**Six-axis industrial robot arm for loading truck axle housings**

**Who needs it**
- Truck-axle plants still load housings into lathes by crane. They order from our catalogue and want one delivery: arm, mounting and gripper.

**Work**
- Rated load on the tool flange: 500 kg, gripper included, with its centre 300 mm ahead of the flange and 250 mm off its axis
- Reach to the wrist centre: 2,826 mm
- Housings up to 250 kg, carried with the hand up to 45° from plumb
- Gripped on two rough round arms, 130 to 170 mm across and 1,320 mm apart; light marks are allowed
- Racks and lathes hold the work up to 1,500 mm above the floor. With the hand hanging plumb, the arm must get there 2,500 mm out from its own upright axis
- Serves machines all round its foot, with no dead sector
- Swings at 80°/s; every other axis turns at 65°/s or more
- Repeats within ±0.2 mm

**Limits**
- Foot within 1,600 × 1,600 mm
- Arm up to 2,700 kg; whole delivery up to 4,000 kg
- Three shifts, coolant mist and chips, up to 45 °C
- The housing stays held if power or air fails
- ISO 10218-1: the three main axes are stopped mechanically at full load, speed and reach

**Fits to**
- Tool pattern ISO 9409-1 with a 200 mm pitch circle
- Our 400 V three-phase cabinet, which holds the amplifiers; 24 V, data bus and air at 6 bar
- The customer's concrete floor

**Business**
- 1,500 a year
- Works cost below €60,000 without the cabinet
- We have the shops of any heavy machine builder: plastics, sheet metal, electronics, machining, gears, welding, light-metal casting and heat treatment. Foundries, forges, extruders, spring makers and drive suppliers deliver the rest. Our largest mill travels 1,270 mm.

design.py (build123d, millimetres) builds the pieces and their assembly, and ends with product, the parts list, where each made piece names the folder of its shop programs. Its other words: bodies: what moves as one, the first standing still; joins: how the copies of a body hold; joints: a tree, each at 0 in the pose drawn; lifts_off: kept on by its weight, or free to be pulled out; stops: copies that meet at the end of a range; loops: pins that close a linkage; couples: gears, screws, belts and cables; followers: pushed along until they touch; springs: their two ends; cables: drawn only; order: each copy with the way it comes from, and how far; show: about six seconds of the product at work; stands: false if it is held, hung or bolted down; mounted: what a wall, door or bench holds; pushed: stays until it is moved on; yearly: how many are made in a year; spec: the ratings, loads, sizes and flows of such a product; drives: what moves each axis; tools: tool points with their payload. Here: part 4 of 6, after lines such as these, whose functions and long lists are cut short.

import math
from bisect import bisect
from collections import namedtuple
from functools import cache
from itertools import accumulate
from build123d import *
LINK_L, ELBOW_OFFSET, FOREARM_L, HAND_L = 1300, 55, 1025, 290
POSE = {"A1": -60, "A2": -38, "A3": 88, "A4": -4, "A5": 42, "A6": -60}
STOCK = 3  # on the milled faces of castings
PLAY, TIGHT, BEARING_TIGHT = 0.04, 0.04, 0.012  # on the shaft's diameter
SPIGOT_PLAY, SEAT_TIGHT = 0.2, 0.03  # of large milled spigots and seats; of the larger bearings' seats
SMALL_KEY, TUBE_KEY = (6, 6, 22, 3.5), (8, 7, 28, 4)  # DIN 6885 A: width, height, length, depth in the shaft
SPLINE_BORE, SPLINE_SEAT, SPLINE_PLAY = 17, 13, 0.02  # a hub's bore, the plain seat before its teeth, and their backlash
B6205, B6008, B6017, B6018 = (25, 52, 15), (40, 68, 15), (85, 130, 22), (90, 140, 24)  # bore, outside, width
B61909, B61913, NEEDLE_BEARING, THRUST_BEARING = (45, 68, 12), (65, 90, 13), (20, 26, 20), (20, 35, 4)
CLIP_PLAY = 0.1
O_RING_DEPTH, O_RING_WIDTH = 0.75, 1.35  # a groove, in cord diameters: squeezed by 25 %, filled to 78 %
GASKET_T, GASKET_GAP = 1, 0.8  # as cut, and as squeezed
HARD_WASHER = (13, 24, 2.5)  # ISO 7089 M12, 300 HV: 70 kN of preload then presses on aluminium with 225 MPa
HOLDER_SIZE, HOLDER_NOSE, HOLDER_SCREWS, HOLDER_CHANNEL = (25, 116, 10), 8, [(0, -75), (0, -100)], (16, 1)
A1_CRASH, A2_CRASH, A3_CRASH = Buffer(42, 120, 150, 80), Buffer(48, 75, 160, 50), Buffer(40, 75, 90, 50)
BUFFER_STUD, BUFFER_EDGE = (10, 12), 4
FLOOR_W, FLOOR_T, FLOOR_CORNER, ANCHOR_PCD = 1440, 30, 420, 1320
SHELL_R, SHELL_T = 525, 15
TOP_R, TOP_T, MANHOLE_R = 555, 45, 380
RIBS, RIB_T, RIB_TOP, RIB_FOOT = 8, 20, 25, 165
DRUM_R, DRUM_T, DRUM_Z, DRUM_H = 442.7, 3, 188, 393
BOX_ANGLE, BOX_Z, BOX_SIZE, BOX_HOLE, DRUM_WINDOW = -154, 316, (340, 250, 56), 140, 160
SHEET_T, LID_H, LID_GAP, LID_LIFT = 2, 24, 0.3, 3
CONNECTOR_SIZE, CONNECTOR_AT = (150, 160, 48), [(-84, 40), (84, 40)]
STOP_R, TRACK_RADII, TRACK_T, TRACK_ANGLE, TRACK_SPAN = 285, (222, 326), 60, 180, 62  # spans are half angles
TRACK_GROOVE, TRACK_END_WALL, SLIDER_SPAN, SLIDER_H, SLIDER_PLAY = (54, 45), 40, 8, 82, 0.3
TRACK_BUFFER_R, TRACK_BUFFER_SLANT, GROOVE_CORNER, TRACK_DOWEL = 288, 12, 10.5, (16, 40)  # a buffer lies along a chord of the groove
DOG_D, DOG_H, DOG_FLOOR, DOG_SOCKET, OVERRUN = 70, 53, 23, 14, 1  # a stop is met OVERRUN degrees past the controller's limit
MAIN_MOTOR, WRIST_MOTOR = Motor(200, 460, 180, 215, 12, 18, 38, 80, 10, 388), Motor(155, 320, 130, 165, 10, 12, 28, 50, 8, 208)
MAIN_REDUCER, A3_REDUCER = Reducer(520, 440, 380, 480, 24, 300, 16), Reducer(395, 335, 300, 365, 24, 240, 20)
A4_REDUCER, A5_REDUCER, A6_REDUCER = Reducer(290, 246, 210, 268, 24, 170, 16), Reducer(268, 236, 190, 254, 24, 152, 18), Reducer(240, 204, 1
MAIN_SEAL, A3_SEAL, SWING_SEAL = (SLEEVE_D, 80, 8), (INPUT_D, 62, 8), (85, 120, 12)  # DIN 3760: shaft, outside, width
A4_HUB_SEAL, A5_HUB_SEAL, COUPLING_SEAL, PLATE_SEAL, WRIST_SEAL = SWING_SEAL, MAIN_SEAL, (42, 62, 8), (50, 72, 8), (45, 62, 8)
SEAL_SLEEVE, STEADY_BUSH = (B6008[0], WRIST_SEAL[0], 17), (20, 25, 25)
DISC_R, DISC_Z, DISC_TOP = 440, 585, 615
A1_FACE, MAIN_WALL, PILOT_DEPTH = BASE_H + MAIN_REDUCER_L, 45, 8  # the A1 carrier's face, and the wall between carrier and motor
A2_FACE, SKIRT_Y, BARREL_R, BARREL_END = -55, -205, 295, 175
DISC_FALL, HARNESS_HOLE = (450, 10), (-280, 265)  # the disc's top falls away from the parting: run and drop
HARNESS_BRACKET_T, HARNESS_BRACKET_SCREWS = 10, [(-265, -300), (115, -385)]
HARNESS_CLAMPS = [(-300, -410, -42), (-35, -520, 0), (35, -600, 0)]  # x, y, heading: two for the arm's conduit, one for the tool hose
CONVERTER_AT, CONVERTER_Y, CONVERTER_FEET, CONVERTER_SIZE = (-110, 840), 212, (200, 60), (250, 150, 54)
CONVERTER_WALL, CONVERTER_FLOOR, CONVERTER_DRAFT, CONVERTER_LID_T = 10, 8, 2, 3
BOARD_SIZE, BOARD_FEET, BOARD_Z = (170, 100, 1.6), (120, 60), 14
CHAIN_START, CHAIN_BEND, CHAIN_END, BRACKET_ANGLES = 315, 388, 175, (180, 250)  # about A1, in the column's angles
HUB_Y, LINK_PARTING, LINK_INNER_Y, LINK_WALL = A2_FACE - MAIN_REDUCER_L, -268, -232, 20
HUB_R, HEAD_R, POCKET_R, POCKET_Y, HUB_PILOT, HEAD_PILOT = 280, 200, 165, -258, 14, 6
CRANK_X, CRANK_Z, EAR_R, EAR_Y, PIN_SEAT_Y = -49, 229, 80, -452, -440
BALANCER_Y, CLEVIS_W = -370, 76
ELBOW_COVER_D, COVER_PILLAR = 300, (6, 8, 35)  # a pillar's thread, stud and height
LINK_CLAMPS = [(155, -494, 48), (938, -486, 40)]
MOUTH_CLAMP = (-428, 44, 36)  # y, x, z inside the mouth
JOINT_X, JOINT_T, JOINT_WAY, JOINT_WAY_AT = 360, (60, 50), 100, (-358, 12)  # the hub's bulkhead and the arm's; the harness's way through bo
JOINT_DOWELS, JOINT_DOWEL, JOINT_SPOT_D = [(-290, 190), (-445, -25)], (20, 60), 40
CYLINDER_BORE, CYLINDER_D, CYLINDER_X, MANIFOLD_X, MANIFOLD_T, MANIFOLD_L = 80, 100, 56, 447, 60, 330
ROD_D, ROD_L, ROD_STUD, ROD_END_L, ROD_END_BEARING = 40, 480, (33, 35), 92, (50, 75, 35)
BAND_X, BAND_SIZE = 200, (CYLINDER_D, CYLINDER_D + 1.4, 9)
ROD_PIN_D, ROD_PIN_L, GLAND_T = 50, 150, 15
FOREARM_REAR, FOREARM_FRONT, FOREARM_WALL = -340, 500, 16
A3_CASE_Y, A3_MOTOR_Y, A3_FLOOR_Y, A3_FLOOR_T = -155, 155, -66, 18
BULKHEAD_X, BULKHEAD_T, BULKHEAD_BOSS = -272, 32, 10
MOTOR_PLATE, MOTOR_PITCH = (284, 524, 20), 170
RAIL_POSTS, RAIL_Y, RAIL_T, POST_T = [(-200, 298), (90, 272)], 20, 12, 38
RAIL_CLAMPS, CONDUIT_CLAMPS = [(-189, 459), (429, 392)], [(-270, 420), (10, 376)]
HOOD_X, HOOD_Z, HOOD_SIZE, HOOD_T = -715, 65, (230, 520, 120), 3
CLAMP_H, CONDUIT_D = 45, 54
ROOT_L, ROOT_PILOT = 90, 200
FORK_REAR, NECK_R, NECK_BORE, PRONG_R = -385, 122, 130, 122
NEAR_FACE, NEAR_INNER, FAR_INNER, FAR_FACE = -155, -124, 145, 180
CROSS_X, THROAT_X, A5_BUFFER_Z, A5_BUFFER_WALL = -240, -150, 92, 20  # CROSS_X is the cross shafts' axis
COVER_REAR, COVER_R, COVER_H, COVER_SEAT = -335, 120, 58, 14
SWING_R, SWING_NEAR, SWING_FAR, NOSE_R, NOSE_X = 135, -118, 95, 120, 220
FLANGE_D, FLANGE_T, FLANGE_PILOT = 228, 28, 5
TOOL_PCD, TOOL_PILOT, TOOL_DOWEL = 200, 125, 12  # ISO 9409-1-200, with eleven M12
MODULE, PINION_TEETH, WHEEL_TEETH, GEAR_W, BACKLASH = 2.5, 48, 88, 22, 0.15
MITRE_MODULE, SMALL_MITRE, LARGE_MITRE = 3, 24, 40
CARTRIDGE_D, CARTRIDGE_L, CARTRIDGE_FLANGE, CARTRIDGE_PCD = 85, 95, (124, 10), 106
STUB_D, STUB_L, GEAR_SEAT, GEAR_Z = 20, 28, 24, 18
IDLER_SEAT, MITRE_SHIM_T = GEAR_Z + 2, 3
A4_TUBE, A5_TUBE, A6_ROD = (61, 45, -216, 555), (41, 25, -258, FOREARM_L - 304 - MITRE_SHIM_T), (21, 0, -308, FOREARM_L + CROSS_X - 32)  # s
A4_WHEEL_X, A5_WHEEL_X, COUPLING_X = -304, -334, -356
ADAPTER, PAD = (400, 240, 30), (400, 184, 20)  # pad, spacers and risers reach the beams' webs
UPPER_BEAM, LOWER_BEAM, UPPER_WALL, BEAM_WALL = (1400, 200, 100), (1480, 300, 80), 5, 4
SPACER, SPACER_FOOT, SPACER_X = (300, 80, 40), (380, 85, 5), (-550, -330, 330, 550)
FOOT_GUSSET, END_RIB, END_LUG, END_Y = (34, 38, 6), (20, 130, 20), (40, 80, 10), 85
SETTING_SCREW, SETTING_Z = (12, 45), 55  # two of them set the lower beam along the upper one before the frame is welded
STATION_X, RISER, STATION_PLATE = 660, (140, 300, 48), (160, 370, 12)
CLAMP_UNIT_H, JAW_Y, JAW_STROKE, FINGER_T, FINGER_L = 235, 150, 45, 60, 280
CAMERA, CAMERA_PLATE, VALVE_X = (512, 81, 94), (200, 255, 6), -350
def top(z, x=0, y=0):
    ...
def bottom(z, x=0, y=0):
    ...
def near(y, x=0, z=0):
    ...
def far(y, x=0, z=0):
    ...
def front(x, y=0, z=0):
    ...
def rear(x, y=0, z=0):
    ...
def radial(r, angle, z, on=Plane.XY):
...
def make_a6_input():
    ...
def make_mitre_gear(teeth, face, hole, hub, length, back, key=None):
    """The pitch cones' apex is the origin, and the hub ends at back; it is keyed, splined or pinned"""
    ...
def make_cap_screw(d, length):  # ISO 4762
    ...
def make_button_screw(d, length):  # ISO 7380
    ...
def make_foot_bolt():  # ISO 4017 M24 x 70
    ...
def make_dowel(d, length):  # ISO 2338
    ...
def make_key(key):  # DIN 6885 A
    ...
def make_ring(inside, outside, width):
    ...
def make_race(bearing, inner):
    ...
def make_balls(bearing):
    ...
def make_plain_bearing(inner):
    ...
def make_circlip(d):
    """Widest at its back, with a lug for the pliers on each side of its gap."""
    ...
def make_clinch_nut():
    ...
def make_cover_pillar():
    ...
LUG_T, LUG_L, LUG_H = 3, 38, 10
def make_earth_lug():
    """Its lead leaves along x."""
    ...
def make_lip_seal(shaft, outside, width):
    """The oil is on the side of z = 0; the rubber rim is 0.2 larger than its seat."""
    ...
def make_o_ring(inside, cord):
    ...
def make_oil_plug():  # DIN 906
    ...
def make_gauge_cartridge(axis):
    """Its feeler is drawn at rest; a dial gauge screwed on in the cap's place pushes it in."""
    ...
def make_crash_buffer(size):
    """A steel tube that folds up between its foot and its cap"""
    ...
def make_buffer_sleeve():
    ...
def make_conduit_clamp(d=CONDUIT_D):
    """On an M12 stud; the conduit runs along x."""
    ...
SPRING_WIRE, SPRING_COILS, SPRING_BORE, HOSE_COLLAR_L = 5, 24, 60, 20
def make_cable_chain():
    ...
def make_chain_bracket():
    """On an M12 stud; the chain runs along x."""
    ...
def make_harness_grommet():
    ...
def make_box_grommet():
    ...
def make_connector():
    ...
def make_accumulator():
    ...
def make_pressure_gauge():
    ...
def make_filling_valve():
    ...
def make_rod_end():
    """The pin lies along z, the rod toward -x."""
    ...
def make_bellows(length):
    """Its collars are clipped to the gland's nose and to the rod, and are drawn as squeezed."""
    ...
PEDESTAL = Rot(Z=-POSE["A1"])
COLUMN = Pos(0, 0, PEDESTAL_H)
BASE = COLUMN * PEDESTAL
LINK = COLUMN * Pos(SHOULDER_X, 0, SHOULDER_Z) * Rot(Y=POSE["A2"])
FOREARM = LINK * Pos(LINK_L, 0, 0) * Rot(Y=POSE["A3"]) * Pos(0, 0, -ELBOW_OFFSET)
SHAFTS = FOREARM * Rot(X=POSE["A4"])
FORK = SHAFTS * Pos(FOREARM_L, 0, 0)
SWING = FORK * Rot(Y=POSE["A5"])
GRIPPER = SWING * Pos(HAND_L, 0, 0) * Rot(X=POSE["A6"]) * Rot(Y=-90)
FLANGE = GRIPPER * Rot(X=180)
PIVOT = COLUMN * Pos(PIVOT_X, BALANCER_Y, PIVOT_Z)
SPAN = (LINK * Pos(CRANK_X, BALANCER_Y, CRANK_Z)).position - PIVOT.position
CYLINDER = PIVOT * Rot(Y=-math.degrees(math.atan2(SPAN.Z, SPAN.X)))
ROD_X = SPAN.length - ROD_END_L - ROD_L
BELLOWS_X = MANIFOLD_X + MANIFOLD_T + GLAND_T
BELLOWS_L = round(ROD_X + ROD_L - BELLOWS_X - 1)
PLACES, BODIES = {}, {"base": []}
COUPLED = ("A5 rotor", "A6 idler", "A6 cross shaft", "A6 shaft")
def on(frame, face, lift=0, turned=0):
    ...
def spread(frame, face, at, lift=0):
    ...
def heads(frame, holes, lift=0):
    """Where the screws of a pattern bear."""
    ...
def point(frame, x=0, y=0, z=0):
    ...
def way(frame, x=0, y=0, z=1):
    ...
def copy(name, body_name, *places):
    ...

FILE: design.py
def put(names, travel, frame=None):
    """One step: along the z axis of the frame, or else of the first copy; a negative travel comes from the other side."""
    name, _, number = names[0].rpartition("-")
    return {"put": names, "from": way(frame or PLACES[name][int(number) - 1], z=travel), "travel": abs(travel)}


def fit(name, body_name, places, travel, frame=None):
    return put(copy(name, body_name, *(places if isinstance(places, list) else [places])), travel, frame)


def path(names, frame, *moves):
    return {"put": names, "path": [[round(v * Vector(move).length, 4) for v in way(frame, *move)] for move in moves]}


def group(name, *steps):
    return {"group": name, "steps": list(steps)}


def rings(name, outer_body, inner_body, place):
    return copy(f"{name} outer ring", outer_body, place) + copy(f"{name} inner ring", inner_body, place)


def cage(outer_body, inner_body):
    return next((f"{name} cage" for name in COUPLED if name in (outer_body, inner_body)), outer_body)


def bearing(name, outer_body, inner_body, place):
    return rings(name, outer_body, inner_body, place) + copy(f"{name} balls", cage(outer_body, inner_body), place)


def circlip(d, body_name, frame, seat, travel):
    return fit(f"Circlip {d}", body_name, frame * Pos(0, 0, seat[1] + CLIP_PLAY / 2), travel)


def lip_seal(size, body_name, place, travel):
    return fit(f"Shaft seal {size[0]}", body_name, place, travel)


def gauge(axis, body_name, frame, face, r):
    """A holder on a housing of radius r, and its cartridge."""
    holder = on(frame, face, math.sqrt(r ** 2 - (HOLDER_CHANNEL[0] / 2) ** 2) - r)
    return [fit("Gauge holder", body_name, holder, 20), fit("Holder screw", body_name, heads(holder, HOLDER_HOLES[1]), 30),
            fit(f"{axis} gauge cartridge", body_name, heads(holder, HOLDER_HOLES[0]), 40)]


def notch(body_name, frame, hole):
    return fit("Notch pin", body_name, on(frame, hole.face), 20)


def washed(name, body_name, places, travel):
    return [fit("Hard washer", body_name, places, travel), fit(name, body_name, [place * Pos(0, 0, HARD_WASHER[2]) for place in places], travel)]


def case_o_ring(name, reducer, body_name, case):
    return fit(f"{name} case O-ring", body_name, case * Pos(0, 0, REDUCER_LEVELS[reducer][1][0] + (O_RING_DEPTH - 0.5) * CASE_RINGS[reducer][1]), 20)


def carrier_o_ring(name, reducer, body_name, carrier):
    return fit(f"{name} carrier O-ring", body_name, carrier * Pos(0, 0, (0.5 - O_RING_DEPTH) * CARRIER_RINGS[reducer][1]), 20)


def earth_stud(body_name, *lugs):
    return [*(fit("Earth lug", body_name, lug, 30) for lug in lugs), fit("Earth screw", body_name, lugs[-1] * Pos(0, 0, LUG_T), 40)]


def motor(size, case_body, rotor_body, place, turned=0):
    return [*(n for part in ("motor", "brake", "resolver") for n in copy(f"{size} {part}", case_body, place)),
            *copy(f"{size} motor bearing", cage(case_body, rotor_body), place), *copy(f"{size} rotor", rotor_body, place * Rot(Z=turned))]


def plugs(body_name, place, size):
    return [fit(name, body_name, on(place, face), 250) for name, face in zip(("Power plug", "Resolver plug"), motor_sockets(size))]


def key_place(frame, key, d, z):
    return on(frame, radial(d / 2 - key[3], 0, z))


def main_reducer(axis, case_body, case, carrier):
    return [case_o_ring("Main", MAIN_REDUCER, case_body, case),
            put(copy(f"{axis} reducer case", case_body, case) + copy(f"{axis} reducer carrier", "column", carrier) + copy(f"{axis} reducer input", f"{axis} rotor", carrier), 60),
            carrier_o_ring("Main", MAIN_REDUCER, "column", carrier)]


def main_drive(axis, face):
    screws, ring_holes, filler = motor_holes(face)
    return [fit("Main carrier screw", "column", heads(COLUMN, ring_holes), 700), fit("Oil plug", "column", heads(COLUMN, filler), 700),
            lip_seal(MAIN_SEAL, "column", on(COLUMN, face, -SEAL_DEPTH), 700), put(motor("Main", "column", f"{axis} rotor", on(COLUMN, face)), 800),
            fit("Main motor screw", "column", heads(COLUMN, screws, MAIN_MOTOR.flange), 700)]


def cartridge(shaft, holder, place, turned, mitre=True):
    """A cartridge with its shaft, built on the bench; the shaft is pressed in up to its outer circlip."""
    spun = place * Rot(Z=turned)
    return group(shaft, fit("Cartridge", holder, place, 10), put(bearing("Bearing 6205", holder, shaft, place * Pos(0, 0, CARTRIDGE_BEARINGS[0])), -30),
                 put(bearing("Bearing 6205", holder, shaft, place * Pos(0, 0, CARTRIDGE_BEARINGS[1])), 30), fit("Cross shaft", shaft, spun, 150),
                 circlip(25, shaft, spun, JOURNAL_CLIPS[1], 40), circlip(25, shaft, spun, JOURNAL_CLIPS[0], -40),
                 *([fit("Mitre gear", shaft, spun * Pos(0, 0, NEAR_FACE), -40), circlip(20, shaft, spun, STUB_CLIPS[0], -20)] if mitre else []))


def cartridge_in(shaft, holder, place):
    return [put([f"@{shaft}"], 220, place), fit("Cartridge screw", holder, heads(place, CARTRIDGE_HOLES), 90)]


def side_train(axis, face, output, turned):
    """Three spur gears carry the drive along a prong, under a cover."""
    side, idler = on(FORK, face), on(FORK, face) * Pos(CROSS_X / 2, 0)
    gears, cover = {f"{axis} cross shaft": side * Pos(CROSS_X, 0) * Rot(Z=turned[0]), output: side * Rot(Z=turned[1])}, side * Pos(0, 0, GASKET_GAP)
    return [*(step for shaft, place in gears.items() for step in (fit("Side gear", shaft, place, 50), circlip(20, shaft, place, STUB_CLIPS[1], 15))),
            fit("Idler pin", "fork", idler, 70),
            group(f"{axis} idler", fit("Idler", f"{axis} idler", idler * Rot(Z=180 / PINION_TEETH - turned[0]), 10),
                  put(bearing("Bearing 6205", f"{axis} idler", "fork", idler * Pos(0, 0, IDLER_SEAT)), 30), circlip(52, f"{axis} idler", idler, IDLER_CLIP, 15)),
            put([f"@{axis} idler"], 50, idler), circlip(25, "fork", idler, PIN_CLIP, 15),
            fit("Cover gasket", "fork", side, 60), fit("Wrist cover", "fork", cover, 60),
            fit("Cover screw", "fork", spread(cover, top(COVER_SEAT), side_holes(face)[0].at), 80)]


def clamp_station(number, x):
    unit, steps = GRIPPER * Pos(x, 0, STATION_Z) * Rot(Z=0 if x < 0 else 180), []
    jaws = {f"jaw {number}{letter}": unit * Rot(Z=angle) * Pos(0, JAW_Y, -CLAMP_UNIT_H) for letter, angle in (("a", 0), ("b", 180))}
    steps += [put(copy("Clamp unit", "flange", unit) + [n for name, jaw in jaws.items() for n in copy("Base jaw", name, jaw)], -60),
              fit("Clamp unit screw", "flange", spread(unit, top(STATION_PLATE[2]), UNIT_SCREWS), 60)]
    for name, jaw in jaws.items():
        finger = on(jaw, front(-FINGER_T / 2, 0, -20))
        steps += [fit("Finger dowel", name, heads(finger, FINGER_HOLES[1], -12), -30), fit("Finger", name, finger, -100),
                  *washed("Finger screw", name, spread(finger, bottom(0), [(u, -v) for u, v in FINGER_SCREWS]), 100),
                  fit("Jaw pad", name, on(finger, JAW_PAD_FACE), 200, finger),
                  *(fit(small, name, heads(finger, FINGER_HOLES[2], lift), 140) for small, lift in (("Pad washer", 0), ("Pad screw", PAD_WASHER[2])))]
    return steps


DRUM = BASE * Pos(0, 0, DRUM_Z) * Rot(Z=BOX_ANGLE)
BOX = on(DRUM, BOX_FACE)
BOX_LID = on(BOX, bottom(BOX_SIZE[2] + LID_LIFT))
CONVERTER = on(COLUMN, CONVERTER_FACE, turned=180)
CONVERTER_BOX = CONVERTER * Pos(0, 0, CONVERTER_SIZE[2]) * Rot(Y=180)
CONVERTER_LID = CONVERTER * Pos(0, 0, CONVERTER_SIZE[2] + GASKET_GAP)
TRACK, DOG = on(BASE, top(TRACK_Z), turned=TRACK_ANGLE), on(COLUMN, DOG_HOLE.face)
GROOVE_FLOOR = top(TRACK_T - TRACK_GROOVE[1])
BASE_LUGS = [on(BASE, BASE_EARTH.face, k * LUG_T, angle) for k, angle in enumerate((262, 295))]
COLUMN_LUGS = [on(COLUMN, COLUMN_EARTH.face, k * LUG_T, angle) for k, angle in enumerate((110, 290))]
LINK_LUGS = [on(LINK, LINK_EARTH.face, k * LUG_T, angle) for k, angle in enumerate((150, 40))]
FOREARM_LUG = on(FOREARM, FOREARM_HOLES["earth"].face, turned=-105)
A3_CASE, A3_CARRIER = on(FOREARM, near(HUB_Y - HEAD_PILOT, 0, ELBOW_OFFSET)), on(LINK, near(HUB_Y - HEAD_PILOT, LINK_L))
A3_MOTOR = on(FOREARM, elbow(A3_MOTOR_Y))
A4_CASE, A4_CARRIER = on(FOREARM, front(FOREARM_L + FORK_REAR)), on(FORK, front(FORK_REAR))
A5_CASE, A5_CARRIER = on(SWING, far(FAR_INNER)), on(FORK, far(FAR_INNER))
A6_CASE, A6_CARRIER = on(SWING, front(HAND_L - FLANGE_T)), FLANGE * Pos(0, 0, -FLANGE_T)
LINE, MITRE_APEX = on(SHAFTS, front(0)), on(FORK, rear(CROSS_X))
A6_COLLAR = LINE * Pos(0, 0, A5_TUBE[2] - THRUST_BEARING[2] - SET_COLLAR[2])
PLATE = on(FOREARM, rear(FOREARM_REAR))
WRIST_MOTORS = [on(FOREARM, rear(FOREARM_REAR - MOTOR_PLATE[2], 0, z), turned=180) for z in MOTOR_ROW]
MOTORS = {"A1": ("column", on(COLUMN, A1_MOTOR_FACE), MAIN_MOTOR), "A2": ("column", on(COLUMN, A2_MOTOR_FACE), MAIN_MOTOR), "A3": ("forearm", A3_MOTOR, MAIN_MOTOR),
          **{axis: ("forearm", place, WRIST_MOTOR) for axis, place in zip(("A4", "A5", "A6"), WRIST_MOTORS)}}
PINION_TURN = 180 / PINION_TEETH - POSE["A4"] * WHEEL_TEETH / PINION_TEETH
A5_TURN, A6_TURN = 180 / LARGE_MITRE, 180 / SMALL_MITRE
A5_CROSS, A5_INPUT = on(FORK, far(FAR_FACE, CROSS_X)), on(FORK, far(FAR_FACE))
A6_CROSS, A6_AXLE, A6_INPUT = on(FORK, near(NEAR_FACE, CROSS_X)), on(FORK, near(NEAR_FACE)), on(SWING, front(-NEAR_FACE))
MANIFOLD, GLAND, PISTON = on(CYLINDER, front(MANIFOLD_X)), on(CYLINDER, front(MANIFOLD_X + MANIFOLD_T)), on(CYLINDER, front(ROD_X))
RAIL = on(FOREARM, near(RAIL_Y + RAIL_T))
HOSE_SLOPE = math.degrees(math.atan2(RAIL_CLAMPS[0][1] - RAIL_CLAMPS[1][1], RAIL_CLAMPS[1][0] - RAIL_CLAMPS[0][0]))
HOSE_CLAMPS = [on(FOREARM, far(RAIL_Y + RAIL_T, x, z), turned=HOSE_SLOPE) for x, z in RAIL_CLAMPS]
HOSE_SPRING = on(HOSE_CLAMPS[1], rear(-22 - SPRING_WIRE / 2, 0, CLAMP_H))
NEAR_CLAMPS = [on(FOREARM, near(RAIL_Y, x, z)) for x, z in CONDUIT_CLAMPS]
HARNESS_BRACKET, ELBOW_COVER = on(COLUMN, DISC_FACE), on(LINK, PILLAR_HOLES.face, COVER_PILLAR[2])
COLUMN_CLAMPS = [on(COLUMN, RIM_CLAMP_FACE, turned=8), *(on(HARNESS_BRACKET, top(HARNESS_BRACKET_T, x, y), turned=heading) for x, y, heading in HARNESS_CLAMPS)]
ARM_CLAMPS, INNER_CLAMP = [on(LINK, near(y, x, z)) for x, y, z in LINK_CLAMPS], on(LINK, far(*MOUTH_CLAMP), turned=-17)
UPPER_Z = -ADAPTER[2] - PAD[2]
LOWER_Z = UPPER_Z - UPPER_BEAM[2] - SPACER[2] - SPACER_FOOT[2]
STATION_Z = LOWER_Z - LOWER_BEAM[2] - RISER[2] - STATION_PLATE[2]
GRIP_Z = STATION_Z - CLAMP_UNIT_H - 20 + JAW_PAD_FACE.origin.Y
CAMERA_MOUNT = on(GRIPPER, near(-LOWER_BEAM[1] / 2, 0, LOWER_Z - 12 - CAMERA_PLATE[1] / 2))
CAMERA_PLACE = CAMERA_MOUNT * Pos(0, CAMERA_DROP, CAMERA_PLATE[2])
VALVES = GRIPPER * Pos(VALVE_X, 0, UPPER_Z)
END_RIB_X = -UPPER_BEAM[0] / 2 - BEAM_WALL - END_RIB[0]

ORDER = [
    # Pedestal and base
    *(fit("Floor plate", "base", PEDESTAL * Rot(Z=angle), 50) for angle in (0, 180)),
    *(fit("Pedestal shell", "base", on(PEDESTAL, top(FLOOR_T), turned=angle), 1000) for angle in (0, 180)),
    fit("Pedestal rib", "base", [on(PEDESTAL * Rot(Z=(k + 0.5) * 360 / RIBS), near(RIB_T / 2, SHELL_R, FLOOR_T)) for k in range(RIBS)], 1000, PEDESTAL),
    fit("Pedestal top", "base", BASE * Pos(0, 0, -TOP_T), 50),
    fit("Foot dowel", "base", spread(BASE, top(-30), FOOT_DOWELS), 50),
    group("base", fit("Base", "base", BASE, 10), fit("Oil plug", "base", heads(BASE, BASE_DRAIN, -BASE_DRAIN.depth)[0] * Rot(X=180), 450)),
    put(["@base"], 60, BASE),
    fit("Foot bolt", "base", heads(BASE, BASE_BOLTS), 500),
    fit("Cable chain", "base", COLUMN, 300),
    fit("Chain screw", "base", heads(BASE, CHAIN_ANCHOR, 3), 30),
    *earth_stud("base", *BASE_LUGS),
    # A1
    *main_reducer("A1", "base", on(BASE, top(A1_FACE)), on(COLUMN, top(A1_FACE))),
    fit("Main case screw", "base", spread(TRACK, top(0), [at for at in BASE_RING.at if at not in TRACK_HOLES.at]), 220),
    fit("Track dowel", "base", spread(TRACK, top(-TRACK_DOWEL[1] / 2), TRACK_DOWELS.at), 140),
    fit("Stop track", "base", TRACK, 120),
    notch("base", TRACK, A1_NOTCH),
    fit("Track screw", "base", heads(TRACK, TRACK_HOLES), 220),
    *(path(copy("Track buffer", "base", on(TRACK, seat)), TRACK, seat.z_dir * (BUFFER_STUD[1] + 1), (0, 0, 60)) for seat in TRACK_SEATS),
    fit("Stop slider", "A1 stop", on(TRACK, GROOVE_FLOOR), 60),
    group("rear drum", fit("Connection box", "base", BOX, 10), fit("Rear drum", "base", DRUM, -100, BOX),
          fit("Box saddle", "base", [DRUM * Pos(0, 0, BOX_Z - DRUM_Z + z) for z in (BOX_SIZE[1] / 2, -BOX_SIZE[1] / 2 - DRUM_T)], 120, BOX), fit("Box grommet", "base", BOX, 80)),
    put(["@rear drum"], 500, BOX),
    fit("Front drum", "base", DRUM * Rot(Z=180), -500, BOX),
    *(fit("Drum screw", "base", heads(half, holes), 30) for half in (DRUM, DRUM * Rot(Z=180)) for holes in DRUM_HOLES),
    *(fit("Clinch nut", "base", [place * Rot(X=180) for place in heads(BOX, holes, -SHEET_T)], 20) for holes in CLINCH_HOLES),

    group("connector panel", fit("Connection lid", "base", BOX_LID, 10),
          *(fit(name, "base", on(BOX, top(BOX_SIZE[2] + LID_LIFT, *at)), 30) for name, at in zip(("Motor connector", "Data connector"), CONNECTOR_AT)),
          fit("Connector screw", "base", heads(BOX_LID, CONNECTOR_HOLES), 40)),
    put(["@connector panel"], 60, BOX),
    *(fit("Lid screw", "base", heads(BOX_LID, holes), 30) for holes in LID_HOLES),
    group("column", fit("Column", "column", COLUMN, 10), fit("Harness grommet", "column", on(COLUMN, top(DISC_Z, *HARNESS_HOLE)), -40),
          fit("Chain bracket", "column", [on(COLUMN, holes.face, turned=90 - angle) for holes, angle in zip(BRACKET_HOLES, BRACKET_ANGLES)], 30),
          fit("Stop dog", "column", DOG, 20), fit("Dog screw", "column", DOG * Pos(0, 0, DOG_FLOOR), 70), *earth_stud("column", *COLUMN_LUGS)),
    put(["@column"], 100, COLUMN),
    *main_drive("A1", A1_MOTOR_FACE),
    *(fit(name, "column", on(COLUMN, A2_BUFFER_FACE), 300) for name in ("Stop pin", "Stop buffer")),
    fit("Harness bracket", "column", HARNESS_BRACKET, 30),
    fit("Bracket screw", "column", heads(HARNESS_BRACKET, HARNESS_BRACKET_HOLES[0]), 40),
    *(fit("Conduit clamp", "column", place, 30) for place in COLUMN_CLAMPS),
    notch("column", COLUMN, A2_NOTCH),
    fit("A1 gauge cartridge", "column", on(COLUMN, A1_GAUGE.face), 70),
    # A2
    group("link arm", fit("Link arm", "link arm", LINK, 10), notch("link arm", LINK, A3_NOTCH),
          fit("Joint dowel", "link arm", heads(LINK, ARM_JOINT[1], -JOINT_DOWEL[1] / 2), 50), fit("Link hub", "link arm", LINK, 50, on(LINK, rear(JOINT_X))),
          fit("Joint screw", "link arm", heads(LINK, JOINT_SPOTS, -STOCK), 700),
          *(fit(f"{axis} crash buffer", "link arm", on(LINK, seat), 20) for axis, seats in (("A2", A2_CRASH_SEATS), ("A3", A3_CRASH_SEATS)) for seat in seats),
          *main_reducer("A2", "link arm", on(LINK, far(A2_FACE)), on(COLUMN, shoulder(A2_FACE))),
          fit("Main case screw", "link arm", heads(LINK, HUB_RING, 50), 220),
          fit("Oil plug", "link arm", heads(LINK, LINK_DRAIN), 250), fit("A2 gauge cartridge", "link arm", on(LINK, A2_GAUGE.face), 70), *earth_stud("link arm", *LINK_LUGS),
          fit("Conduit clamp", "link arm", ARM_CLAMPS, 30), path(copy("Conduit clamp", "link arm", INNER_CLAMP), LINK, (0, 20, 0), (-150, 0, 0))),
    put(["@link arm"], 400, on(LINK, near(0))),
    *main_drive("A2", A2_MOTOR_FACE),
    # Counterbalance
    group("gland", fit("Gland", "cylinder", GLAND, 10), fit("Rod seal", "cylinder", GLAND * Pos(0, 0, ROD_GROOVE[1] + 0.5), -30),
          fit("Gland O-ring", "cylinder", GLAND * Pos(0, 0, GLAND_GROOVE[1] + 2), -30), fit("Gland screw", "cylinder", heads(GLAND, GLAND_HOLES), 50),
          fit("Bellows", "cylinder", on(CYLINDER, front(BELLOWS_X)), 30)),  # the bellows is pushed back to tighten the screws
    group("piston", fit("Piston", "rod", PISTON, 10), fit("Piston seal", "rod", PISTON * Pos(0, 0, PISTON_GROOVE[1] + 0.5), -40),
          {"put": copy("Guide strip", "rod", PISTON * Pos(0, 0, GUIDE_GROOVE[1] + 0.15)), "in_place": "wound"},
          fit("Piston O-ring", "rod", PISTON * Pos(0, 0, HUB_GROOVE[1] + 2), 20)),
    group("piston rod", fit("Piston rod", "rod", PISTON, 10),
          put(copy("Rod end", "rod", on(CYLINDER, near(0, SPAN.length))) + copy("Rod end ball", "rod", on(CYLINDER, near(ROD_END_BEARING[2] / 2, SPAN.length))), 30, GLAND),
          put(["@gland"], -500, GLAND), put(["@piston"], -30, GLAND), fit("Piston screw", "rod", on(PISTON, bottom(-15)), 70)),
    group("counterbalance", fit("Cylinder barrel", "cylinder", on(CYLINDER, front(CYLINDER_X)), 10), fit("Cylinder eye", "cylinder", on(CYLINDER, near(0)), -30, GLAND),
          fit("Manifold", "cylinder", MANIFOLD, 40), put(["@piston rod"], 400, GLAND),
          path(copy("Accumulator", "cylinder", heads(MANIFOLD, ACCUMULATOR_PORTS)[0]), CYLINDER, (-30, 0, 0), (0, -200, 0)),
          path(copy("Accumulator", "cylinder", heads(MANIFOLD, ACCUMULATOR_PORTS)[1]), CYLINDER, (-30, 0, 0), (0, -200, 0)),
          *(fit("Oil plug", "cylinder", heads(MANIFOLD, holes), 30) for holes in OIL_WAYS),
          *(fit(name, "cylinder", place, 80) for name, place in zip(("Pressure gauge", "Filling valve"), heads(MANIFOLD, SERVICE_PORTS))),
          put(rings("Pivot bearing", "cylinder", "column", on(CYLINDER, near(0))), 100), circlip(90, "cylinder", on(CYLINDER, near(0)), EYE_CLIP, 40),
          {"put": copy("Barrel band", "cylinder", on(CYLINDER, front(BAND_X))), "in_place": "wound"}),
    fit("Pivot pin", "column", on(COLUMN, PIVOT_FACE), 200),
    {**put(["@counterbalance"], 400, on(CYLINDER, near(0))), "turn": {"at": point(PIVOT), "axis": [0, 1, 0], "angle": -14}},
    fit("Pivot cap", "column", on(COLUMN, PIVOT_FACE, PIVOT_END), 60),
    fit("Cap screw", "column", on(COLUMN, PIVOT_FACE, PIVOT_END + 20), 80),
    fit("Rod spacer", "link arm", [on(LINK, face(BALANCER_Y, CRANK_X, CRANK_Z), ROD_END_BEARING[2] / 2 + 0.5) for face in (near, far)], 150, LINK),
    fit("Rod pin", "link arm", on(LINK, PIN_FACE), 220),
    fit("Pin screw", "link arm", heads(on(LINK, PIN_FACE), ROD_PIN_HOLES), 80),
    # A3
    group("A3 reducer", put(copy("A3 reducer carrier", "link arm", A3_CARRIER) + copy("A3 reducer case", "forearm", A3_CASE), 10),
          fit("Head dowel", "link arm", heads(LINK, HEAD_DOWELS, -12), -30)),
    group("forearm", fit("Forearm", "forearm", FOREARM, 10), lip_seal(A3_SEAL, "forearm", on(FOREARM, A3_SEAL_FACE, -2) * Rot(X=180), -250),
          case_o_ring("A3", A3_REDUCER, "forearm", A3_CASE), put(["@A3 reducer"], 180, A3_CASE),
          fit("A3 case screw", "forearm", heads(FOREARM, FOREARM_HOLES["reducer"], 32), 120),
          fit("Stop pin", "forearm", [on(FOREARM, face) for face in A3_BUFFER_FACES], 80),
          *(fit(name, "forearm", on(FOREARM, face), 60) for name, face in zip(("Elbow buffer", "Stop buffer"), A3_BUFFER_FACES)),
          *earth_stud("forearm", FOREARM_LUG),
          *(fit("Oil plug", "forearm", heads(FOREARM, holes, -2), 40) for holes in (*FOREARM_PLUGS, BULKHEAD_PLUGS, DRIFT_HOLE)),
          fit("Root dowel", "forearm", heads(FOREARM, FOREARM_HOLES["root dowel"], -19), 40), *gauge("A3", "forearm", FOREARM, A3_GAUGE_FACE, 200)),
    put(["@forearm"], 150, A3_MOTOR),
    fit("A3 carrier screw", "link arm", heads(LINK, HEAD_RING), 300),
    fit("Cover pillar", "link arm", heads(LINK, PILLAR_HOLES), 250),
    fit("Elbow cover", "link arm", ELBOW_COVER, 250),
    fit("Elbow cover screw", "link arm", heads(ELBOW_COVER, ELBOW_COVER_HOLES), 250),
    fit("A3 reducer input", "A3 rotor", A3_MOTOR, 400),
    put(motor("Main", "forearm", "A3 rotor", A3_MOTOR), 120),
    fit("Main motor screw", "forearm", heads(FOREARM, FOREARM_HOLES["motor"], MAIN_MOTOR.flange), 520),
    # The wrist, on the bench
    cartridge("A6 input", "swing", A6_INPUT, A6_TURN - POSE["A5"]),
    cartridge("A6 axle", "fork", A6_AXLE, 0),
    cartridge("A6 cross shaft", "fork", A6_CROSS, A6_TURN),
    cartridge("A5 input", "fork", A5_INPUT, A5_TURN, False),
    cartridge("A5 cross shaft", "fork", A5_CROSS, A5_TURN, False),
    group("flange", fit("Tool flange", "flange", FLANGE, 10), notch("flange", FLANGE, A6_NOTCH)),
    group("swing", fit("Swing housing", "swing", SWING, 10), *cartridge_in("A6 input", "swing", A6_INPUT), case_o_ring("A6", A6_REDUCER, "swing", A6_CASE),
          put(copy("A6 reducer case", "swing", A6_CASE) + copy("A6 reducer carrier", "flange", A6_CARRIER)
              + copy("A6 reducer input", "A6 input", A6_CASE * Rot(Z=A6_TURN - POSE["A5"])), 100),
          fit("A6 case screw", "swing", heads(SWING, SWING_HOLES["A6 reducer"], 25), 80),
          put(["@flange"], 30, FLANGE), fit("Flange screw", "flange", heads(FLANGE, FLANGE_HOLES[0]), 60), case_o_ring("A5", A5_REDUCER, "swing", A5_CASE),
          put(copy("A5 reducer case", "swing", A5_CASE) + copy("A5 reducer carrier", "fork", A5_CARRIER) + copy("A5 reducer input", "A5 input", A5_CARRIER * Rot(Z=A5_TURN)), 100),
          fit("A5 case screw", "swing", heads(SWING, SWING_HOLES["A5 reducer"], 25), 80), carrier_o_ring("A5", A5_REDUCER, "fork", A5_CARRIER),
          lip_seal(SWING_SEAL, "swing", on(SWING, SWING_SEATS["seal"].face, -SWING_SEAL[2]), 50),
          put(bearing("Bearing 6017", "swing", "fork", on(SWING, far(SWING_NEAR))), -40), fit("Oil plug", "swing", heads(SWING, SWING_HOLES["fixture"]), 30),
          notch("swing", SWING, A5_NOTCH), *gauge("A6", "swing", SWING, A6_GAUGE_FACE, NOSE_R)),
    group("A6 drive shaft", fit("A6 shaft", "A6 shaft", LINE, 10), fit("Pinned mitre gear", "A6 shaft", MITRE_APEX, -50),
          fit("Spring pin", "A6 shaft", on(LINE, A6_PIN.face, -A6_ROD[0] / 2 - 16), 45),
          fit("Mitre shim", "A6 shaft", LINE * Pos(0, 0, A5_TUBE[3] + THRUST_BEARING[2]), -1100), fit("Thrust bearing", "A6 shaft", LINE * Pos(0, 0, A5_TUBE[3] + PLAY), -1100)),
    group("A5 drive shaft", fit("A5 shaft", "A5 shaft", LINE, 10), fit("Steady bush", "A5 shaft", LINE * Pos(0, 0, STEADY_X - STEADY_BUSH[2] / 2), 520),
          *(fit("Needle bearing", "A5 shaft", LINE * Pos(0, 0, x), travel) for (_, x, _), travel in zip(NEEDLE_SEATS, (-30, 30))),
          fit("Seal sleeve", "A5 shaft", LINE * Pos(0, 0, A5_BEARING_X - SEAL_SLEEVE[2]), 120),
          put(bearing("Bearing 6008", "fork", "A5 shaft", LINE * Pos(0, 0, A5_BEARING_X)), 120), fit("Gear spacer", "A5 shaft", LINE * Pos(0, 0, GEAR_SPACER_X), 100),
          fit("Tube key", "A5 shaft", key_place(LINE, TUBE_KEY, 40, A5_KEYS[1]), 30), fit("Hollow mitre gear", "A5 shaft", MITRE_APEX, -60),
          fit("Mitre set screw", "A5 shaft", on(LINE, A5_DOG_HOLE.face, -DOG_POINT[1]), 20)),
    group("A4 drive shaft", fit("A4 shaft", "A4 shaft", LINE, 10), fit("Tube key", "A4 shaft", [key_place(LINE, TUBE_KEY, 60, z) for z in A4_KEYS], 20)),
    group("A4 reducer",  # its long screws go in loose now, and are tightened along the fork's back once the wrist is on
          put(copy("A4 reducer case", "forearm", A4_CASE) + copy("A4 reducer carrier", "fork", A4_CARRIER) + copy("A4 reducer input", "A4 shaft", A4_CARRIER), 10),
          lip_seal(WRIST_SEAL, "fork", on(A4_CARRIER, bottom(-11)), -40), carrier_o_ring("A4", A4_REDUCER, "fork", A4_CARRIER),
          fit("Wrist root screw", "forearm", heads(FOREARM, FOREARM_HOLES["root"], ROOT_L + 35), 170)),
    group("wrist", fit("Fork", "fork", FORK, 10), fit("Oil plug", "fork", heads(FORK, FORK_PLUGS, -14), 350), notch("fork", FORK, A4_NOTCH),
          *(fit("Wrist buffer", "fork", on(FORK, face), 120) for face in THROAT_FACES),
          *cartridge_in("A5 cross shaft", "fork", A5_CROSS),
          path(copy("Large mitre gear", "A5 cross shaft", on(FORK, far(0, CROSS_X), turned=A5_TURN)), FORK, (0, -60, 0), (-230, 0, 0)),
          circlip(20, "A5 cross shaft", A5_CROSS * Rot(Z=A5_TURN), STUB_CLIPS[0], -240),
          *cartridge_in("A6 cross shaft", "fork", A6_CROSS), put(["@swing"], 320, LINE), *cartridge_in("A6 axle", "fork", A6_AXLE), *cartridge_in("A5 input", "fork", A5_INPUT),
          fit("A5 carrier screw", "fork", heads(FORK, PRONG_RING), 110),
          *side_train("A6", FORK_SIDES[0], "A6 axle", (A6_TURN, 0)), *side_train("A5", FORK_SIDES[1], "A5 input", (A5_TURN, A5_TURN)),
          fit("A5 gauge cartridge", "fork", on(FORK, A5_GAUGE.face, GASKET_GAP + COVER_SEAT), 100), *(fit("Oil plug", "swing", heads(SWING, holes, -2), 40) for holes in SWING_PLUGS),
          put(["@A6 drive shaft"], -150, LINE), put(["@A5 drive shaft"], -1100, LINE),
          fit("Thrust bearing", "A6 shaft", A6_COLLAR * Pos(0, 0, SET_COLLAR[2]), -70), fit("Set collar", "A6 shaft", A6_COLLAR, -70),
          fit("Set screw", "A6 shaft", on(A6_COLLAR, COLLAR_SET_SCREW, 2 - PLAY / 2), 20),
          put(["@A4 reducer"], -1000, LINE), fit("A4 carrier screw", "fork", heads(FORK, NECK_RING, 115), 1000), put(["@A4 drive shaft"], -900, LINE),
          fit("Set screw", "A4 shaft", on(A4_CARRIER, A4_SET_SCREW, -PLAY / 2), 20),
          fit("Tube key", "A5 shaft", key_place(LINE, TUBE_KEY, 40, A5_KEYS[0]), 20), fit("Small key", "A6 shaft", key_place(LINE, SMALL_KEY, STUB_D, A6_KEY), 20),
          fit("Wrist root", "forearm", on(FOREARM, front(FOREARM_FRONT)), -950),
          *gauge("A4", "forearm", on(FOREARM, front(FOREARM_FRONT)), A4_GAUGE_FACE, A4_REDUCER.flange / 2)),
    put(["@wrist"], 850, LINE),
    # The wrist's drives, from behind
    lip_seal(A4_HUB_SEAL, "forearm", on(FOREARM, front(BULKHEAD_X + B6018[2] + SEAL_GAP)), -140),
    group("A4 wheel", fit("A4 wheel", "A4 shaft", LINE, 10), put(bearing("Bearing 6018", "forearm", "A4 shaft", LINE * Pos(0, 0, BULKHEAD_X)), 120),
          lip_seal(A5_HUB_SEAL, "A4 shaft", LINE * Pos(0, 0, A4_WHEEL_X + B61913[2] + SEAL_GAP), -40)),
    put(["@A4 wheel"], -200, LINE),
    group("A5 wheel", fit("A5 wheel", "A5 shaft", LINE, 10), put(bearing("Bearing 61913", "A4 shaft", "A5 shaft", LINE * Pos(0, 0, A4_WHEEL_X)), 100),
          lip_seal(COUPLING_SEAL, "A5 shaft", LINE * Pos(0, 0, A5_WHEEL_X + B61909[2] + SEAL_GAP), -40)),
    put(["@A5 wheel"], -150, LINE),
    group("coupling", fit("Coupling", "A6 shaft", LINE, 10),
          put(rings("Bearing 61909", "A5 shaft", "A6 shaft", LINE * Pos(0, 0, A5_WHEEL_X)) + copy("Bearing 61909 balls", "A5 shaft", LINE * Pos(0, 0, A5_WHEEL_X)), 70)),
    put(["@coupling"], -90, LINE),
    fit("Plate dowel", "forearm", heads(FOREARM, FOREARM_HOLES["dowels"], -14), 40),
    fit("Motor plate", "forearm", PLATE, 40),
    lip_seal(PLATE_SEAL, "forearm", on(PLATE, PLATE_SEATS[-1].face), 30),
    fit("Plate screw", "forearm", heads(PLATE, PLATE_HOLES[0]), 60),
    fit("Oil plug", "forearm", heads(PLATE, PLATE_HOLES[3]), 30),
    *(step for axis, place, z in zip(("A4", "A5"), WRIST_MOTORS, MOTOR_ROW) for step in (
        group(f"{axis} motor", put(motor("Wrist", "forearm", f"{axis} rotor", place, 180 - PINION_TURN), 10),
              fit(f"{axis} pinion", f"{axis} rotor", on(FOREARM, front(0, 0, z), turned=PINION_TURN), 60),
              *(fit(name, f"{axis} rotor", on(FOREARM, front(PINION_SEAT, 0, z), lift), 60) for name, lift in (("Pinion washer", 0), ("Pinion screw", PINION_WASHER[2])))),
        put([f"@{axis} motor"], 120, place))),
    put(motor("Wrist", "forearm", "A6 shaft", WRIST_MOTORS[2], -POSE["A4"]), 380),
    fit("Wrist motor screw", "forearm", heads(PLATE, PLATE_HOLES[2], WRIST_MOTOR.flange), 360),
    group("hose guard", fit("Spring holder", "forearm", HOSE_CLAMPS[1] * Rot(Z=180), 10), fit("Hose spring", "forearm", HOSE_SPRING, 60),
          fit("Hose collar", "forearm", on(HOSE_CLAMPS[0], front(22, 0, CLAMP_H)), -60), fit("Hose guide", "forearm", HOSE_CLAMPS[0], 60, HOSE_SPRING)),
    group("dress pack", fit("Hose rail", "forearm", RAIL, 10), fit("Motor hood", "forearm", on(FOREARM, front(HOOD_X, 0, HOOD_Z)), -150),
          put(["@hose guard"], 30, HOSE_CLAMPS[0]), fit("Conduit clamp", "forearm", NEAR_CLAMPS, 30)),
    put(["@dress pack"], 700, FOREARM),
    fit("Rail screw", "forearm", heads(FOREARM, FOREARM_HOLES["rail"]), 70),
    # Resolver converter
    group("converter", fit("Converter box", "column", CONVERTER_BOX, 10), fit("Cable gland", "column", heads(CONVERTER_BOX, CABLE_ENTRIES), 20)),
    put(["@converter"], 300, CONVERTER),
    *(fit(name, "column", heads(CONVERTER_BOX, CONVERTER_MOUNT, lift), 80) for name, lift in (("Sealing washer", 0), ("Converter screw", 1))),
    fit("Converter board", "column", CONVERTER * Pos(0, 0, BOARD_Z), 80),
    fit("Board screw", "column", heads(CONVERTER_BOX, BOARD_HOLES, BOARD_SIZE[2]), 80),
    fit("Converter gasket", "column", CONVERTER * Pos(0, 0, CONVERTER_SIZE[2]), 30),
    fit("Converter lid", "column", CONVERTER_LID, 30),
    fit("Converter lid screw", "column", spread(CONVERTER_LID, top(CONVERTER_LID_T), CONVERTER_SCREWS), 30),
    *(step for body_name, place, size in MOTORS.values() for step in plugs(body_name, place, size)),

    # Gripper
    fit("Tool dowel", "flange", spread(FLANGE, top(-12), TOOL_PIN), 30),
    fit("Adapter", "flange", GRIPPER, -40),
    *washed("Adapter screw", "flange", heads(GRIPPER, ADAPTER_HOLES[0]), 60),
    group("gripper", fit("Lower beam", "flange", GRIPPER * Pos(0, 0, LOWER_Z - LOWER_BEAM[2] / 2), 10),
          fit("Spacer foot", "flange", [on(GRIPPER, top(LOWER_Z, x), turned=90) for x in SPACER_X], 30),
          fit("Beam spacer", "flange", [on(GRIPPER, top(LOWER_Z + SPACER_FOOT[2] + SPACER[2] / 2, x), turned=90) for x in SPACER_X], 30),
          fit("Upper beam", "flange", GRIPPER * Pos(0, 0, UPPER_Z - UPPER_BEAM[2] / 2), 30), fit("Frame pad", "flange", GRIPPER * Pos(0, 0, UPPER_Z), 30),
          *(fit(f"{name} beam cap", "flange", on(GRIPPER, face(side * beam[0] / 2, 0, z - beam[2] / 2)), 30)
            for name, beam, z in (("Upper", UPPER_BEAM, UPPER_Z), ("Lower", LOWER_BEAM, LOWER_Z)) for face, side in ((rear, -1), (front, 1))),
          *(fit("Foot gusset", "flange", [on(side, front(x - FOOT_GUSSET[2] / 2, LOWER_BEAM[1] / 2, LOWER_Z)) for x in SPACER_X], -100, GRIPPER) for side in (GRIPPER, GRIPPER * Rot(Z=180))),
          fit("End rib", "flange", [on(GRIPPER, near(y + END_RIB[2] / 2, END_RIB_X + END_RIB[0] / 2, UPPER_Z - END_RIB[1] / 2)) for y in (-END_Y, END_Y)], 150, GRIPPER),
          fit("End lug", "flange", [on(GRIPPER, front(-LOWER_BEAM[0] / 2, y, LOWER_Z + END_LUG[1] / 2)) for y in (-END_Y, END_Y)], 160, GRIPPER),
          fit("Setting screw", "flange", [on(GRIPPER, rear(END_RIB_X - SETTING_SCREW[1], y, LOWER_Z + SETTING_Z)) for y in (-END_Y, END_Y)], 30),
          fit("Station riser", "flange", [GRIPPER * Pos(x, 0, STATION_Z + STATION_PLATE[2] + RISER[2] / 2) for x in (-STATION_X, STATION_X)], -30),
          fit("Station plate", "flange", [GRIPPER * Pos(x, 0, STATION_Z) for x in (-STATION_X, STATION_X)], -30),
          fit("Camera plate", "flange", CAMERA_MOUNT, 60), fit("Camera", "flange", CAMERA_PLACE, 60),
          fit("Camera screw", "flange", spread(CAMERA_MOUNT, bottom(0, 0, CAMERA_DROP), CAMERA_SCREWS), 400),
          fit("Valve terminal", "flange", VALVES, 40), fit("Valve screw", "flange", spread(VALVES, top(8), VALVE_SCREWS), 110),
          *clamp_station(1, -STATION_X), *clamp_station(2, STATION_X), fit("Frame dowel", "flange", spread(GRIPPER, top(-ADAPTER[2] - 12), FRAME_DOWELS), 30)),
    put(["@gripper"], -120, GRIPPER),
    *(path(copy(name, "flange", *spread(GRIPPER, top(z), [at for at in FRAME_SCREWS if side * at[1] > 0])), GRIPPER, (0, 0, 50), (0, side * 300, 0))
      for name, z in (("Hard washer", 0), ("Frame screw", HARD_WASHER[2])) for side in (-1, 1)),
]

if __name__ == "__main__":
    assembly = Compound(children=[
        *[place * make_floor_plate() for place in PLACES["Floor plate"]],  # Floor plate
        *[place * make_pedestal_shell() for place in PLACES["Pedestal shell"]],  # Pedestal shell
        *[place * make_pedestal_rib() for place in PLACES["Pedestal rib"]],  # Pedestal rib
        PLACES["Pedestal top"][0] * make_pedestal_top(),  # Pedestal top-1
        *[place * make_dowel(20, 60) for place in PLACES["Foot dowel"]],  # Foot dowel
        PLACES["Base"][0] * make_base(),  # Base-1
        *[place * make_oil_plug() for place in PLACES["Oil plug"]],  # Oil plug
        *[place * make_foot_bolt() for place in PLACES["Foot bolt"]],  # Foot bolt
        PLACES["Cable chain"][0] * make_cable_chain(),  # Cable chain-1
        *[place * make_cap_screw(8, 16) for place in PLACES["Chain screw"]],  # Chain screw
        *[place * make_chain_bracket() for place in PLACES["Chain bracket"]],  # Chain bracket
        *[place * make_earth_lug() for place in PLACES["Earth lug"]],  # Earth lug
        *[place * make_cap_screw(8, 16) for place in PLACES["Earth screw"]],  # Earth screw
        *[place * make_o_ring(*CASE_RINGS[MAIN_REDUCER]) for place in PLACES["Main case O-ring"]],  # Main case O-ring
        PLACES["A1 reducer case"][0] * make_reducer_case(MAIN_REDUCER),  # A1 reducer case-1
        PLACES["A1 reducer carrier"][0] * make_reducer_carrier(MAIN_REDUCER),  # A1 reducer carrier-1
        PLACES["A1 reducer input"][0] * make_main_input(),  # A1 reducer input-1
        *[place * make_o_ring(*CARRIER_RINGS[MAIN_REDUCER]) for place in PLACES["Main carrier O-ring"]],  # Main carrier O-ring
        *[place * make_cap_screw(16, 80) for place in PLACES["Main case screw"]],  # Main case screw
        PLACES["Stop track"][0] * make_stop_track(),  # Stop track-1
        *[place * make_cap_screw(16, 120) for place in PLACES["Track screw"]],  # Track screw
        *[place * make_crash_buffer(A1_CRASH) for place in PLACES["Track buffer"]],  # Track buffer
        *[place * make_dowel(*TRACK_DOWEL) for place in PLACES["Track dowel"]],  # Track dowel
        PLACES["Stop slider"][0] * make_stop_slider(),  # Stop slider-1
        PLACES["Stop dog"][0] * make_stop_dog(),  # Stop dog-1
        PLACES["Dog screw"][0] * make_cap_screw(20, 45),  # Dog screw-1
        PLACES["Connection box"][0] * make_connection_box(),  # Connection box-1
        PLACES["Rear drum"][0] * make_rear_drum(),  # Rear drum-1
        *[place * make_box_saddle() for place in PLACES["Box saddle"]],  # Box saddle
        PLACES["Box grommet"][0] * make_box_grommet(),  # Box grommet-1
        PLACES["Front drum"][0] * make_front_drum(),  # Front drum-1
        *[place * make_button_screw(6, 12) for place in PLACES["Drum screw"]],  # Drum screw
        *[place * make_clinch_nut() for place in PLACES["Clinch nut"]],  # Clinch nut
        PLACES["Connection lid"][0] * make_connection_lid(),  # Connection lid-1
        PLACES["Motor connector"][0] * make_connector(),  # Motor connector-1
        PLACES["Data connector"][0] * make_connector(),  # Data connector-1
        *[place * make_cap_screw(4, 10) for place in PLACES["Connector screw"]],  # Connector screw
        *[place * make_button_screw(4, 8) for place in PLACES["Lid screw"]],  # Lid screw
        PLACES["Column"][0] * make_column(),  # Column-1
        PLACES["Harness grommet"][0] * make_harness_grommet(),  # Harness grommet-1
        *[place * make_cap_screw(20, 80) for place in PLACES["Main carrier screw"]],  # Main carrier screw
        *[place * make_lip_seal(*MAIN_SEAL) for place in PLACES["Shaft seal 60"]],  # Shaft seal 60
        *[place * make_motor(MAIN_MOTOR) for place in PLACES["Main motor"]],  # Main motor
        *[place * make_motor_ring(MAIN_MOTOR, 1) for place in PLACES["Main brake"]],  # Main brake
        *[place * make_motor_ring(MAIN_MOTOR, 2) for place in PLACES["Main resolver"]],  # Main resolver
        *[place * make_motor_bearing(MAIN_MOTOR) for place in PLACES["Main motor bearing"]],  # Main motor bearing
        *[place * make_rotor(MAIN_MOTOR) for place in PLACES["Main rotor"]],  # Main rotor
        *[place * make_cap_screw(12, 40) for place in PLACES["Main motor screw"]],  # Main motor screw
        *[place * make_stop_pin() for place in PLACES["Stop pin"]],  # Stop pin
        *[place * make_buffer_sleeve() for place in PLACES["Stop buffer"]],  # Stop buffer
        PLACES["Elbow buffer"][0] * make_buffer_sleeve(),  # Elbow buffer-1
        *[place * make_crash_buffer(A2_CRASH) for place in PLACES["A2 crash buffer"]],  # A2 crash buffer
        *[place * make_crash_buffer(A3_CRASH) for place in PLACES["A3 crash buffer"]],  # A3 crash buffer
        PLACES["Harness bracket"][0] * make_harness_bracket(),  # Harness bracket-1
        *[place * make_cap_screw(12, 30) for place in PLACES["Bracket screw"]],  # Bracket screw
        *[place * make_conduit_clamp() for place in PLACES["Conduit clamp"]],  # Conduit clamp
        PLACES["A1 gauge cartridge"][0] * make_gauge_cartridge("A1"),  # A1 gauge cartridge-1
        PLACES["A2 gauge cartridge"][0] * make_gauge_cartridge("A2"),  # A2 gauge cartridge-1
        PLACES["A3 gauge cartridge"][0] * make_gauge_cartridge("A3"),  # A3 gauge cartridge-1
        PLACES["A4 gauge cartridge"][0] * make_gauge_cartridge("A4"),  # A4 gauge cartridge-1
        PLACES["A5 gauge cartridge"][0] * make_gauge_cartridge("A5"),  # A5 gauge cartridge-1
        PLACES["A6 gauge cartridge"][0] * make_gauge_cartridge("A6"),  # A6 gauge cartridge-1
        *[place * make_notch_pin() for place in PLACES["Notch pin"]],  # Notch pin
        *[place * make_gauge_holder() for place in PLACES["Gauge holder"]],  # Gauge holder
        *[place * make_cap_screw(6, 20) for place in PLACES["Holder screw"]],  # Holder screw
        PLACES["Link arm"][0] * make_link_arm(),  # Link arm-1
        PLACES["Link hub"][0] * make_link_hub(),  # Link hub-1
        *[place * make_dowel(*JOINT_DOWEL) for place in PLACES["Joint dowel"]],  # Joint dowel
        *[place * make_cap_screw(20, 100) for place in PLACES["Joint screw"]],  # Joint screw
        *[place * make_cover_pillar() for place in PLACES["Cover pillar"]],  # Cover pillar
        PLACES["Elbow cover"][0] * make_elbow_cover(),  # Elbow cover-1
        *[place * make_button_screw(6, 10) for place in PLACES["Elbow cover screw"]],  # Elbow cover screw
        *[place * make_dowel(TOOL_DOWEL, 24) for place in PLACES["Head dowel"]],  # Head dowel
        PLACES["A2 reducer case"][0] * make_reducer_case(MAIN_REDUCER),  # A2 reducer case-1
        PLACES["A2 reducer carrier"][0] * make_reducer_carrier(MAIN_REDUCER),  # A2 reducer carrier-1
        PLACES["A2 reducer input"][0] * make_main_input(),  # A2 reducer input-1
        PLACES["Gland"][0] * make_gland(),  # Gland-1
        PLACES["Rod seal"][0] * make_ring(ROD_D - 1.2, ROD_GROOVE[0], 6),  # Rod seal-1
        PLACES["Gland O-ring"][0] * make_o_ring(75, 3),  # Gland O-ring-1
        *[place * make_cap_screw(10, 30) for place in PLACES["Gland screw"]],  # Gland screw
        PLACES["Bellows"][0] * make_bellows(BELLOWS_L),  # Bellows-1
        PLACES["Piston"][0] * make_piston(),  # Piston-1
        PLACES["Piston seal"][0] * make_ring(PISTON_GROOVE[0] - 0.6, CYLINDER_BORE + 1.2, 6),  # Piston seal-1
        PLACES["Guide strip"][0] * make_ring(GUIDE_GROOVE[0], CYLINDER_BORE - PLAY, 9.7),  # Guide strip-1
        PLACES["Piston O-ring"][0] * make_o_ring(39, 3),  # Piston O-ring-1
        PLACES["Piston rod"][0] * make_piston_rod(),  # Piston rod-1
        PLACES["Rod end"][0] * make_rod_end(),  # Rod end-1
        PLACES["Rod end ball"][0] * make_ring(ROD_PIN_D, ROD_END_BEARING[1] + SEAT_TIGHT, ROD_END_BEARING[2]),  # Rod end ball-1
        PLACES["Piston screw"][0] * make_cap_screw(20, 50),  # Piston screw-1
        PLACES["Cylinder barrel"][0] * make_cylinder_barrel(),  # Cylinder barrel-1
        PLACES["Cylinder eye"][0] * make_cylinder_eye(),  # Cylinder eye-1
        PLACES["Manifold"][0] * make_manifold(),  # Manifold-1
        *[place * make_accumulator() for place in PLACES["Accumulator"]],  # Accumulator
        PLACES["Pressure gauge"][0] * make_pressure_gauge(),  # Pressure gauge-1
        PLACES["Filling valve"][0] * make_filling_valve(),  # Filling valve-1
        PLACES["Pivot bearing outer ring"][0] * make_plain_bearing(inner=False),  # Pivot bearing outer ring-1
        PLACES["Pivot bearing inner ring"][0] * make_plain_bearing(inner=True),  # Pivot bearing inner ring-1
        PLACES["Circlip 90"][0] * make_circlip(90),  # Circlip 90-1
        PLACES["Barrel band"][0] * make_ring(*BAND_SIZE),  # Barrel band-1
        PLACES["Pivot pin"][0] * make_pivot_pin(),  # Pivot pin-1
        PLACES["Pivot cap"][0] * make_pivot_cap(),  # Pivot cap-1
        PLACES["Cap screw"][0] * make_cap_screw(16, 45),  # Cap screw-1
        *[place * make_rod_spacer() for place in PLACES["Rod spacer"]],  # Rod spacer
        PLACES["Rod pin"][0] * make_rod_pin(),  # Rod pin-1
        *[place * make_cap_screw(8, 20) for place in PLACES["Pin screw"]],  # Pin screw
        PLACES["Forearm"][0] * make_forearm(),  # Forearm-1
        PLACES["Shaft seal 40"][0] * make_lip_seal(*A3_SEAL),  # Shaft seal 40-1
        PLACES["Root dowel"][0] * make_dowel(8, 28),  # Root dowel-1
        PLACES["A3 case O-ring"][0] * make_o_ring(*CASE_RINGS[A3_REDUCER]),  # A3 case O-ring-1
        PLACES["A3 reducer case"][0] * make_reducer_case(A3_REDUCER),  # A3 reducer case-1
        PLACES["A3 reducer carrier"][0] * make_reducer_carrier(A3_REDUCER),  # A3 reducer carrier-1
        *[place * make_cap_screw(12, 60) for place in PLACES["A3 case screw"]],  # A3 case screw
        *[place * make_cap_screw(16, 65) for place in PLACES["A3 carrier screw"]],  # A3 carrier screw
        PLACES["A3 reducer input"][0] * make_a3_input(),  # A3 reducer input-1
        *[place * make_cartridge() for place in PLACES["Cartridge"]],  # Cartridge
        *[place * make_race(B6205, inner=False) for place in PLACES["Bearing 6205 outer ring"]],  # Bearing 6205 outer ring
        *[place * make_race(B6205, inner=True) for place in PLACES["Bearing 6205 inner ring"]],  # Bearing 6205 inner ring
        *[place * make_balls(B6205) for place in PLACES["Bearing 6205 balls"]],  # Bearing 6205 balls
        *[place * make_cross_shaft() for place in PLACES["Cross shaft"]],  # Cross shaft
        *[place * make_circlip(25) for place in PLACES["Circlip 25"]],  # Circlip 25
        PLACES["Small key"][0] * make_key(SMALL_KEY),  # Small key-1
        *[place * make_mitre_gear(SMALL_MITRE, 14, SPLINE_BORE, 32, GEAR_SEAT, -NEAR_FACE - CARTRIDGE_L) for place in PLACES["Mitre gear"]],  # Mitre gear
        *[place * make_circlip(20) for place in PLACES["Circlip 20"]],  # Circlip 20
        PLACES["Swing housing"][0] * make_swing_housing(),  # Swing housing-1
        *[place * make_cap_screw(6, 20) for place in PLACES["Cartridge screw"]],  # Cartridge screw
        PLACES["A6 case O-ring"][0] * make_o_ring(*CASE_RINGS[A6_REDUCER]),  # A6 case O-ring-1
        PLACES["A6 reducer case"][0] * make_reducer_case(A6_REDUCER),  # A6 reducer case-1
        PLACES["A6 reducer carrier"][0] * make_reducer_carrier(A6_REDUCER),  # A6 reducer carrier-1
        PLACES["A6 reducer input"][0] * make_a6_input(),  # A6 reducer input-1
        *[place * make_cap_screw(8, 40) for place in PLACES["A6 case screw"]],  # A6 case screw
        PLACES["Tool flange"][0] * make_tool_flange(),  # Tool flange-1
        *[place * make_cap_screw(10, 35) for place in PLACES["Flange screw"]],  # Flange screw
        PLACES["A5 case O-ring"][0] * make_o_ring(*CASE_RINGS[A5_REDUCER]),  # A5 case O-ring-1
        PLACES["A5 reducer case"][0] * make_reducer_case(A5_REDUCER),  # A5 reducer case-1
        PLACES["A5 reducer carrier"][0] * make_reducer_carrier(A5_REDUCER),  # A5 reducer carrier-1
        PLACES["A5 reducer input"][0] * make_a5_input(),  # A5 reducer input-1
        *[place * make_cap_screw(8, 40) for place in PLACES["A5 case screw"]],  # A5 case screw
        PLACES["A5 carrier O-ring"][0] * make_o_ring(*CARRIER_RINGS[A5_REDUCER]),  # A5 carrier O-ring-1
        *[place * make_lip_seal(*SWING_SEAL) for place in PLACES["Shaft seal 85"]],  # Shaft seal 85
        PLACES["Bearing 6017 outer ring"][0] * make_race(B6017, inner=False),  # Bearing 6017 outer ring-1
        PLACES["Bearing 6017 inner ring"][0] * make_race(B6017, inner=True),  # Bearing 6017 inner ring-1
        PLACES["Bearing 6017 balls"][0] * make_balls(B6017),  # Bearing 6017 balls-1
        PLACES["A6 shaft"][0] * make_a6_shaft(),  # A6 shaft-1
        PLACES["Pinned mitre gear"][0] * make_mitre_gear(SMALL_MITRE, 14, STUB_D, 32, 32, -NEAR_FACE - CARTRIDGE_L),  # Pinned mitre gear-1
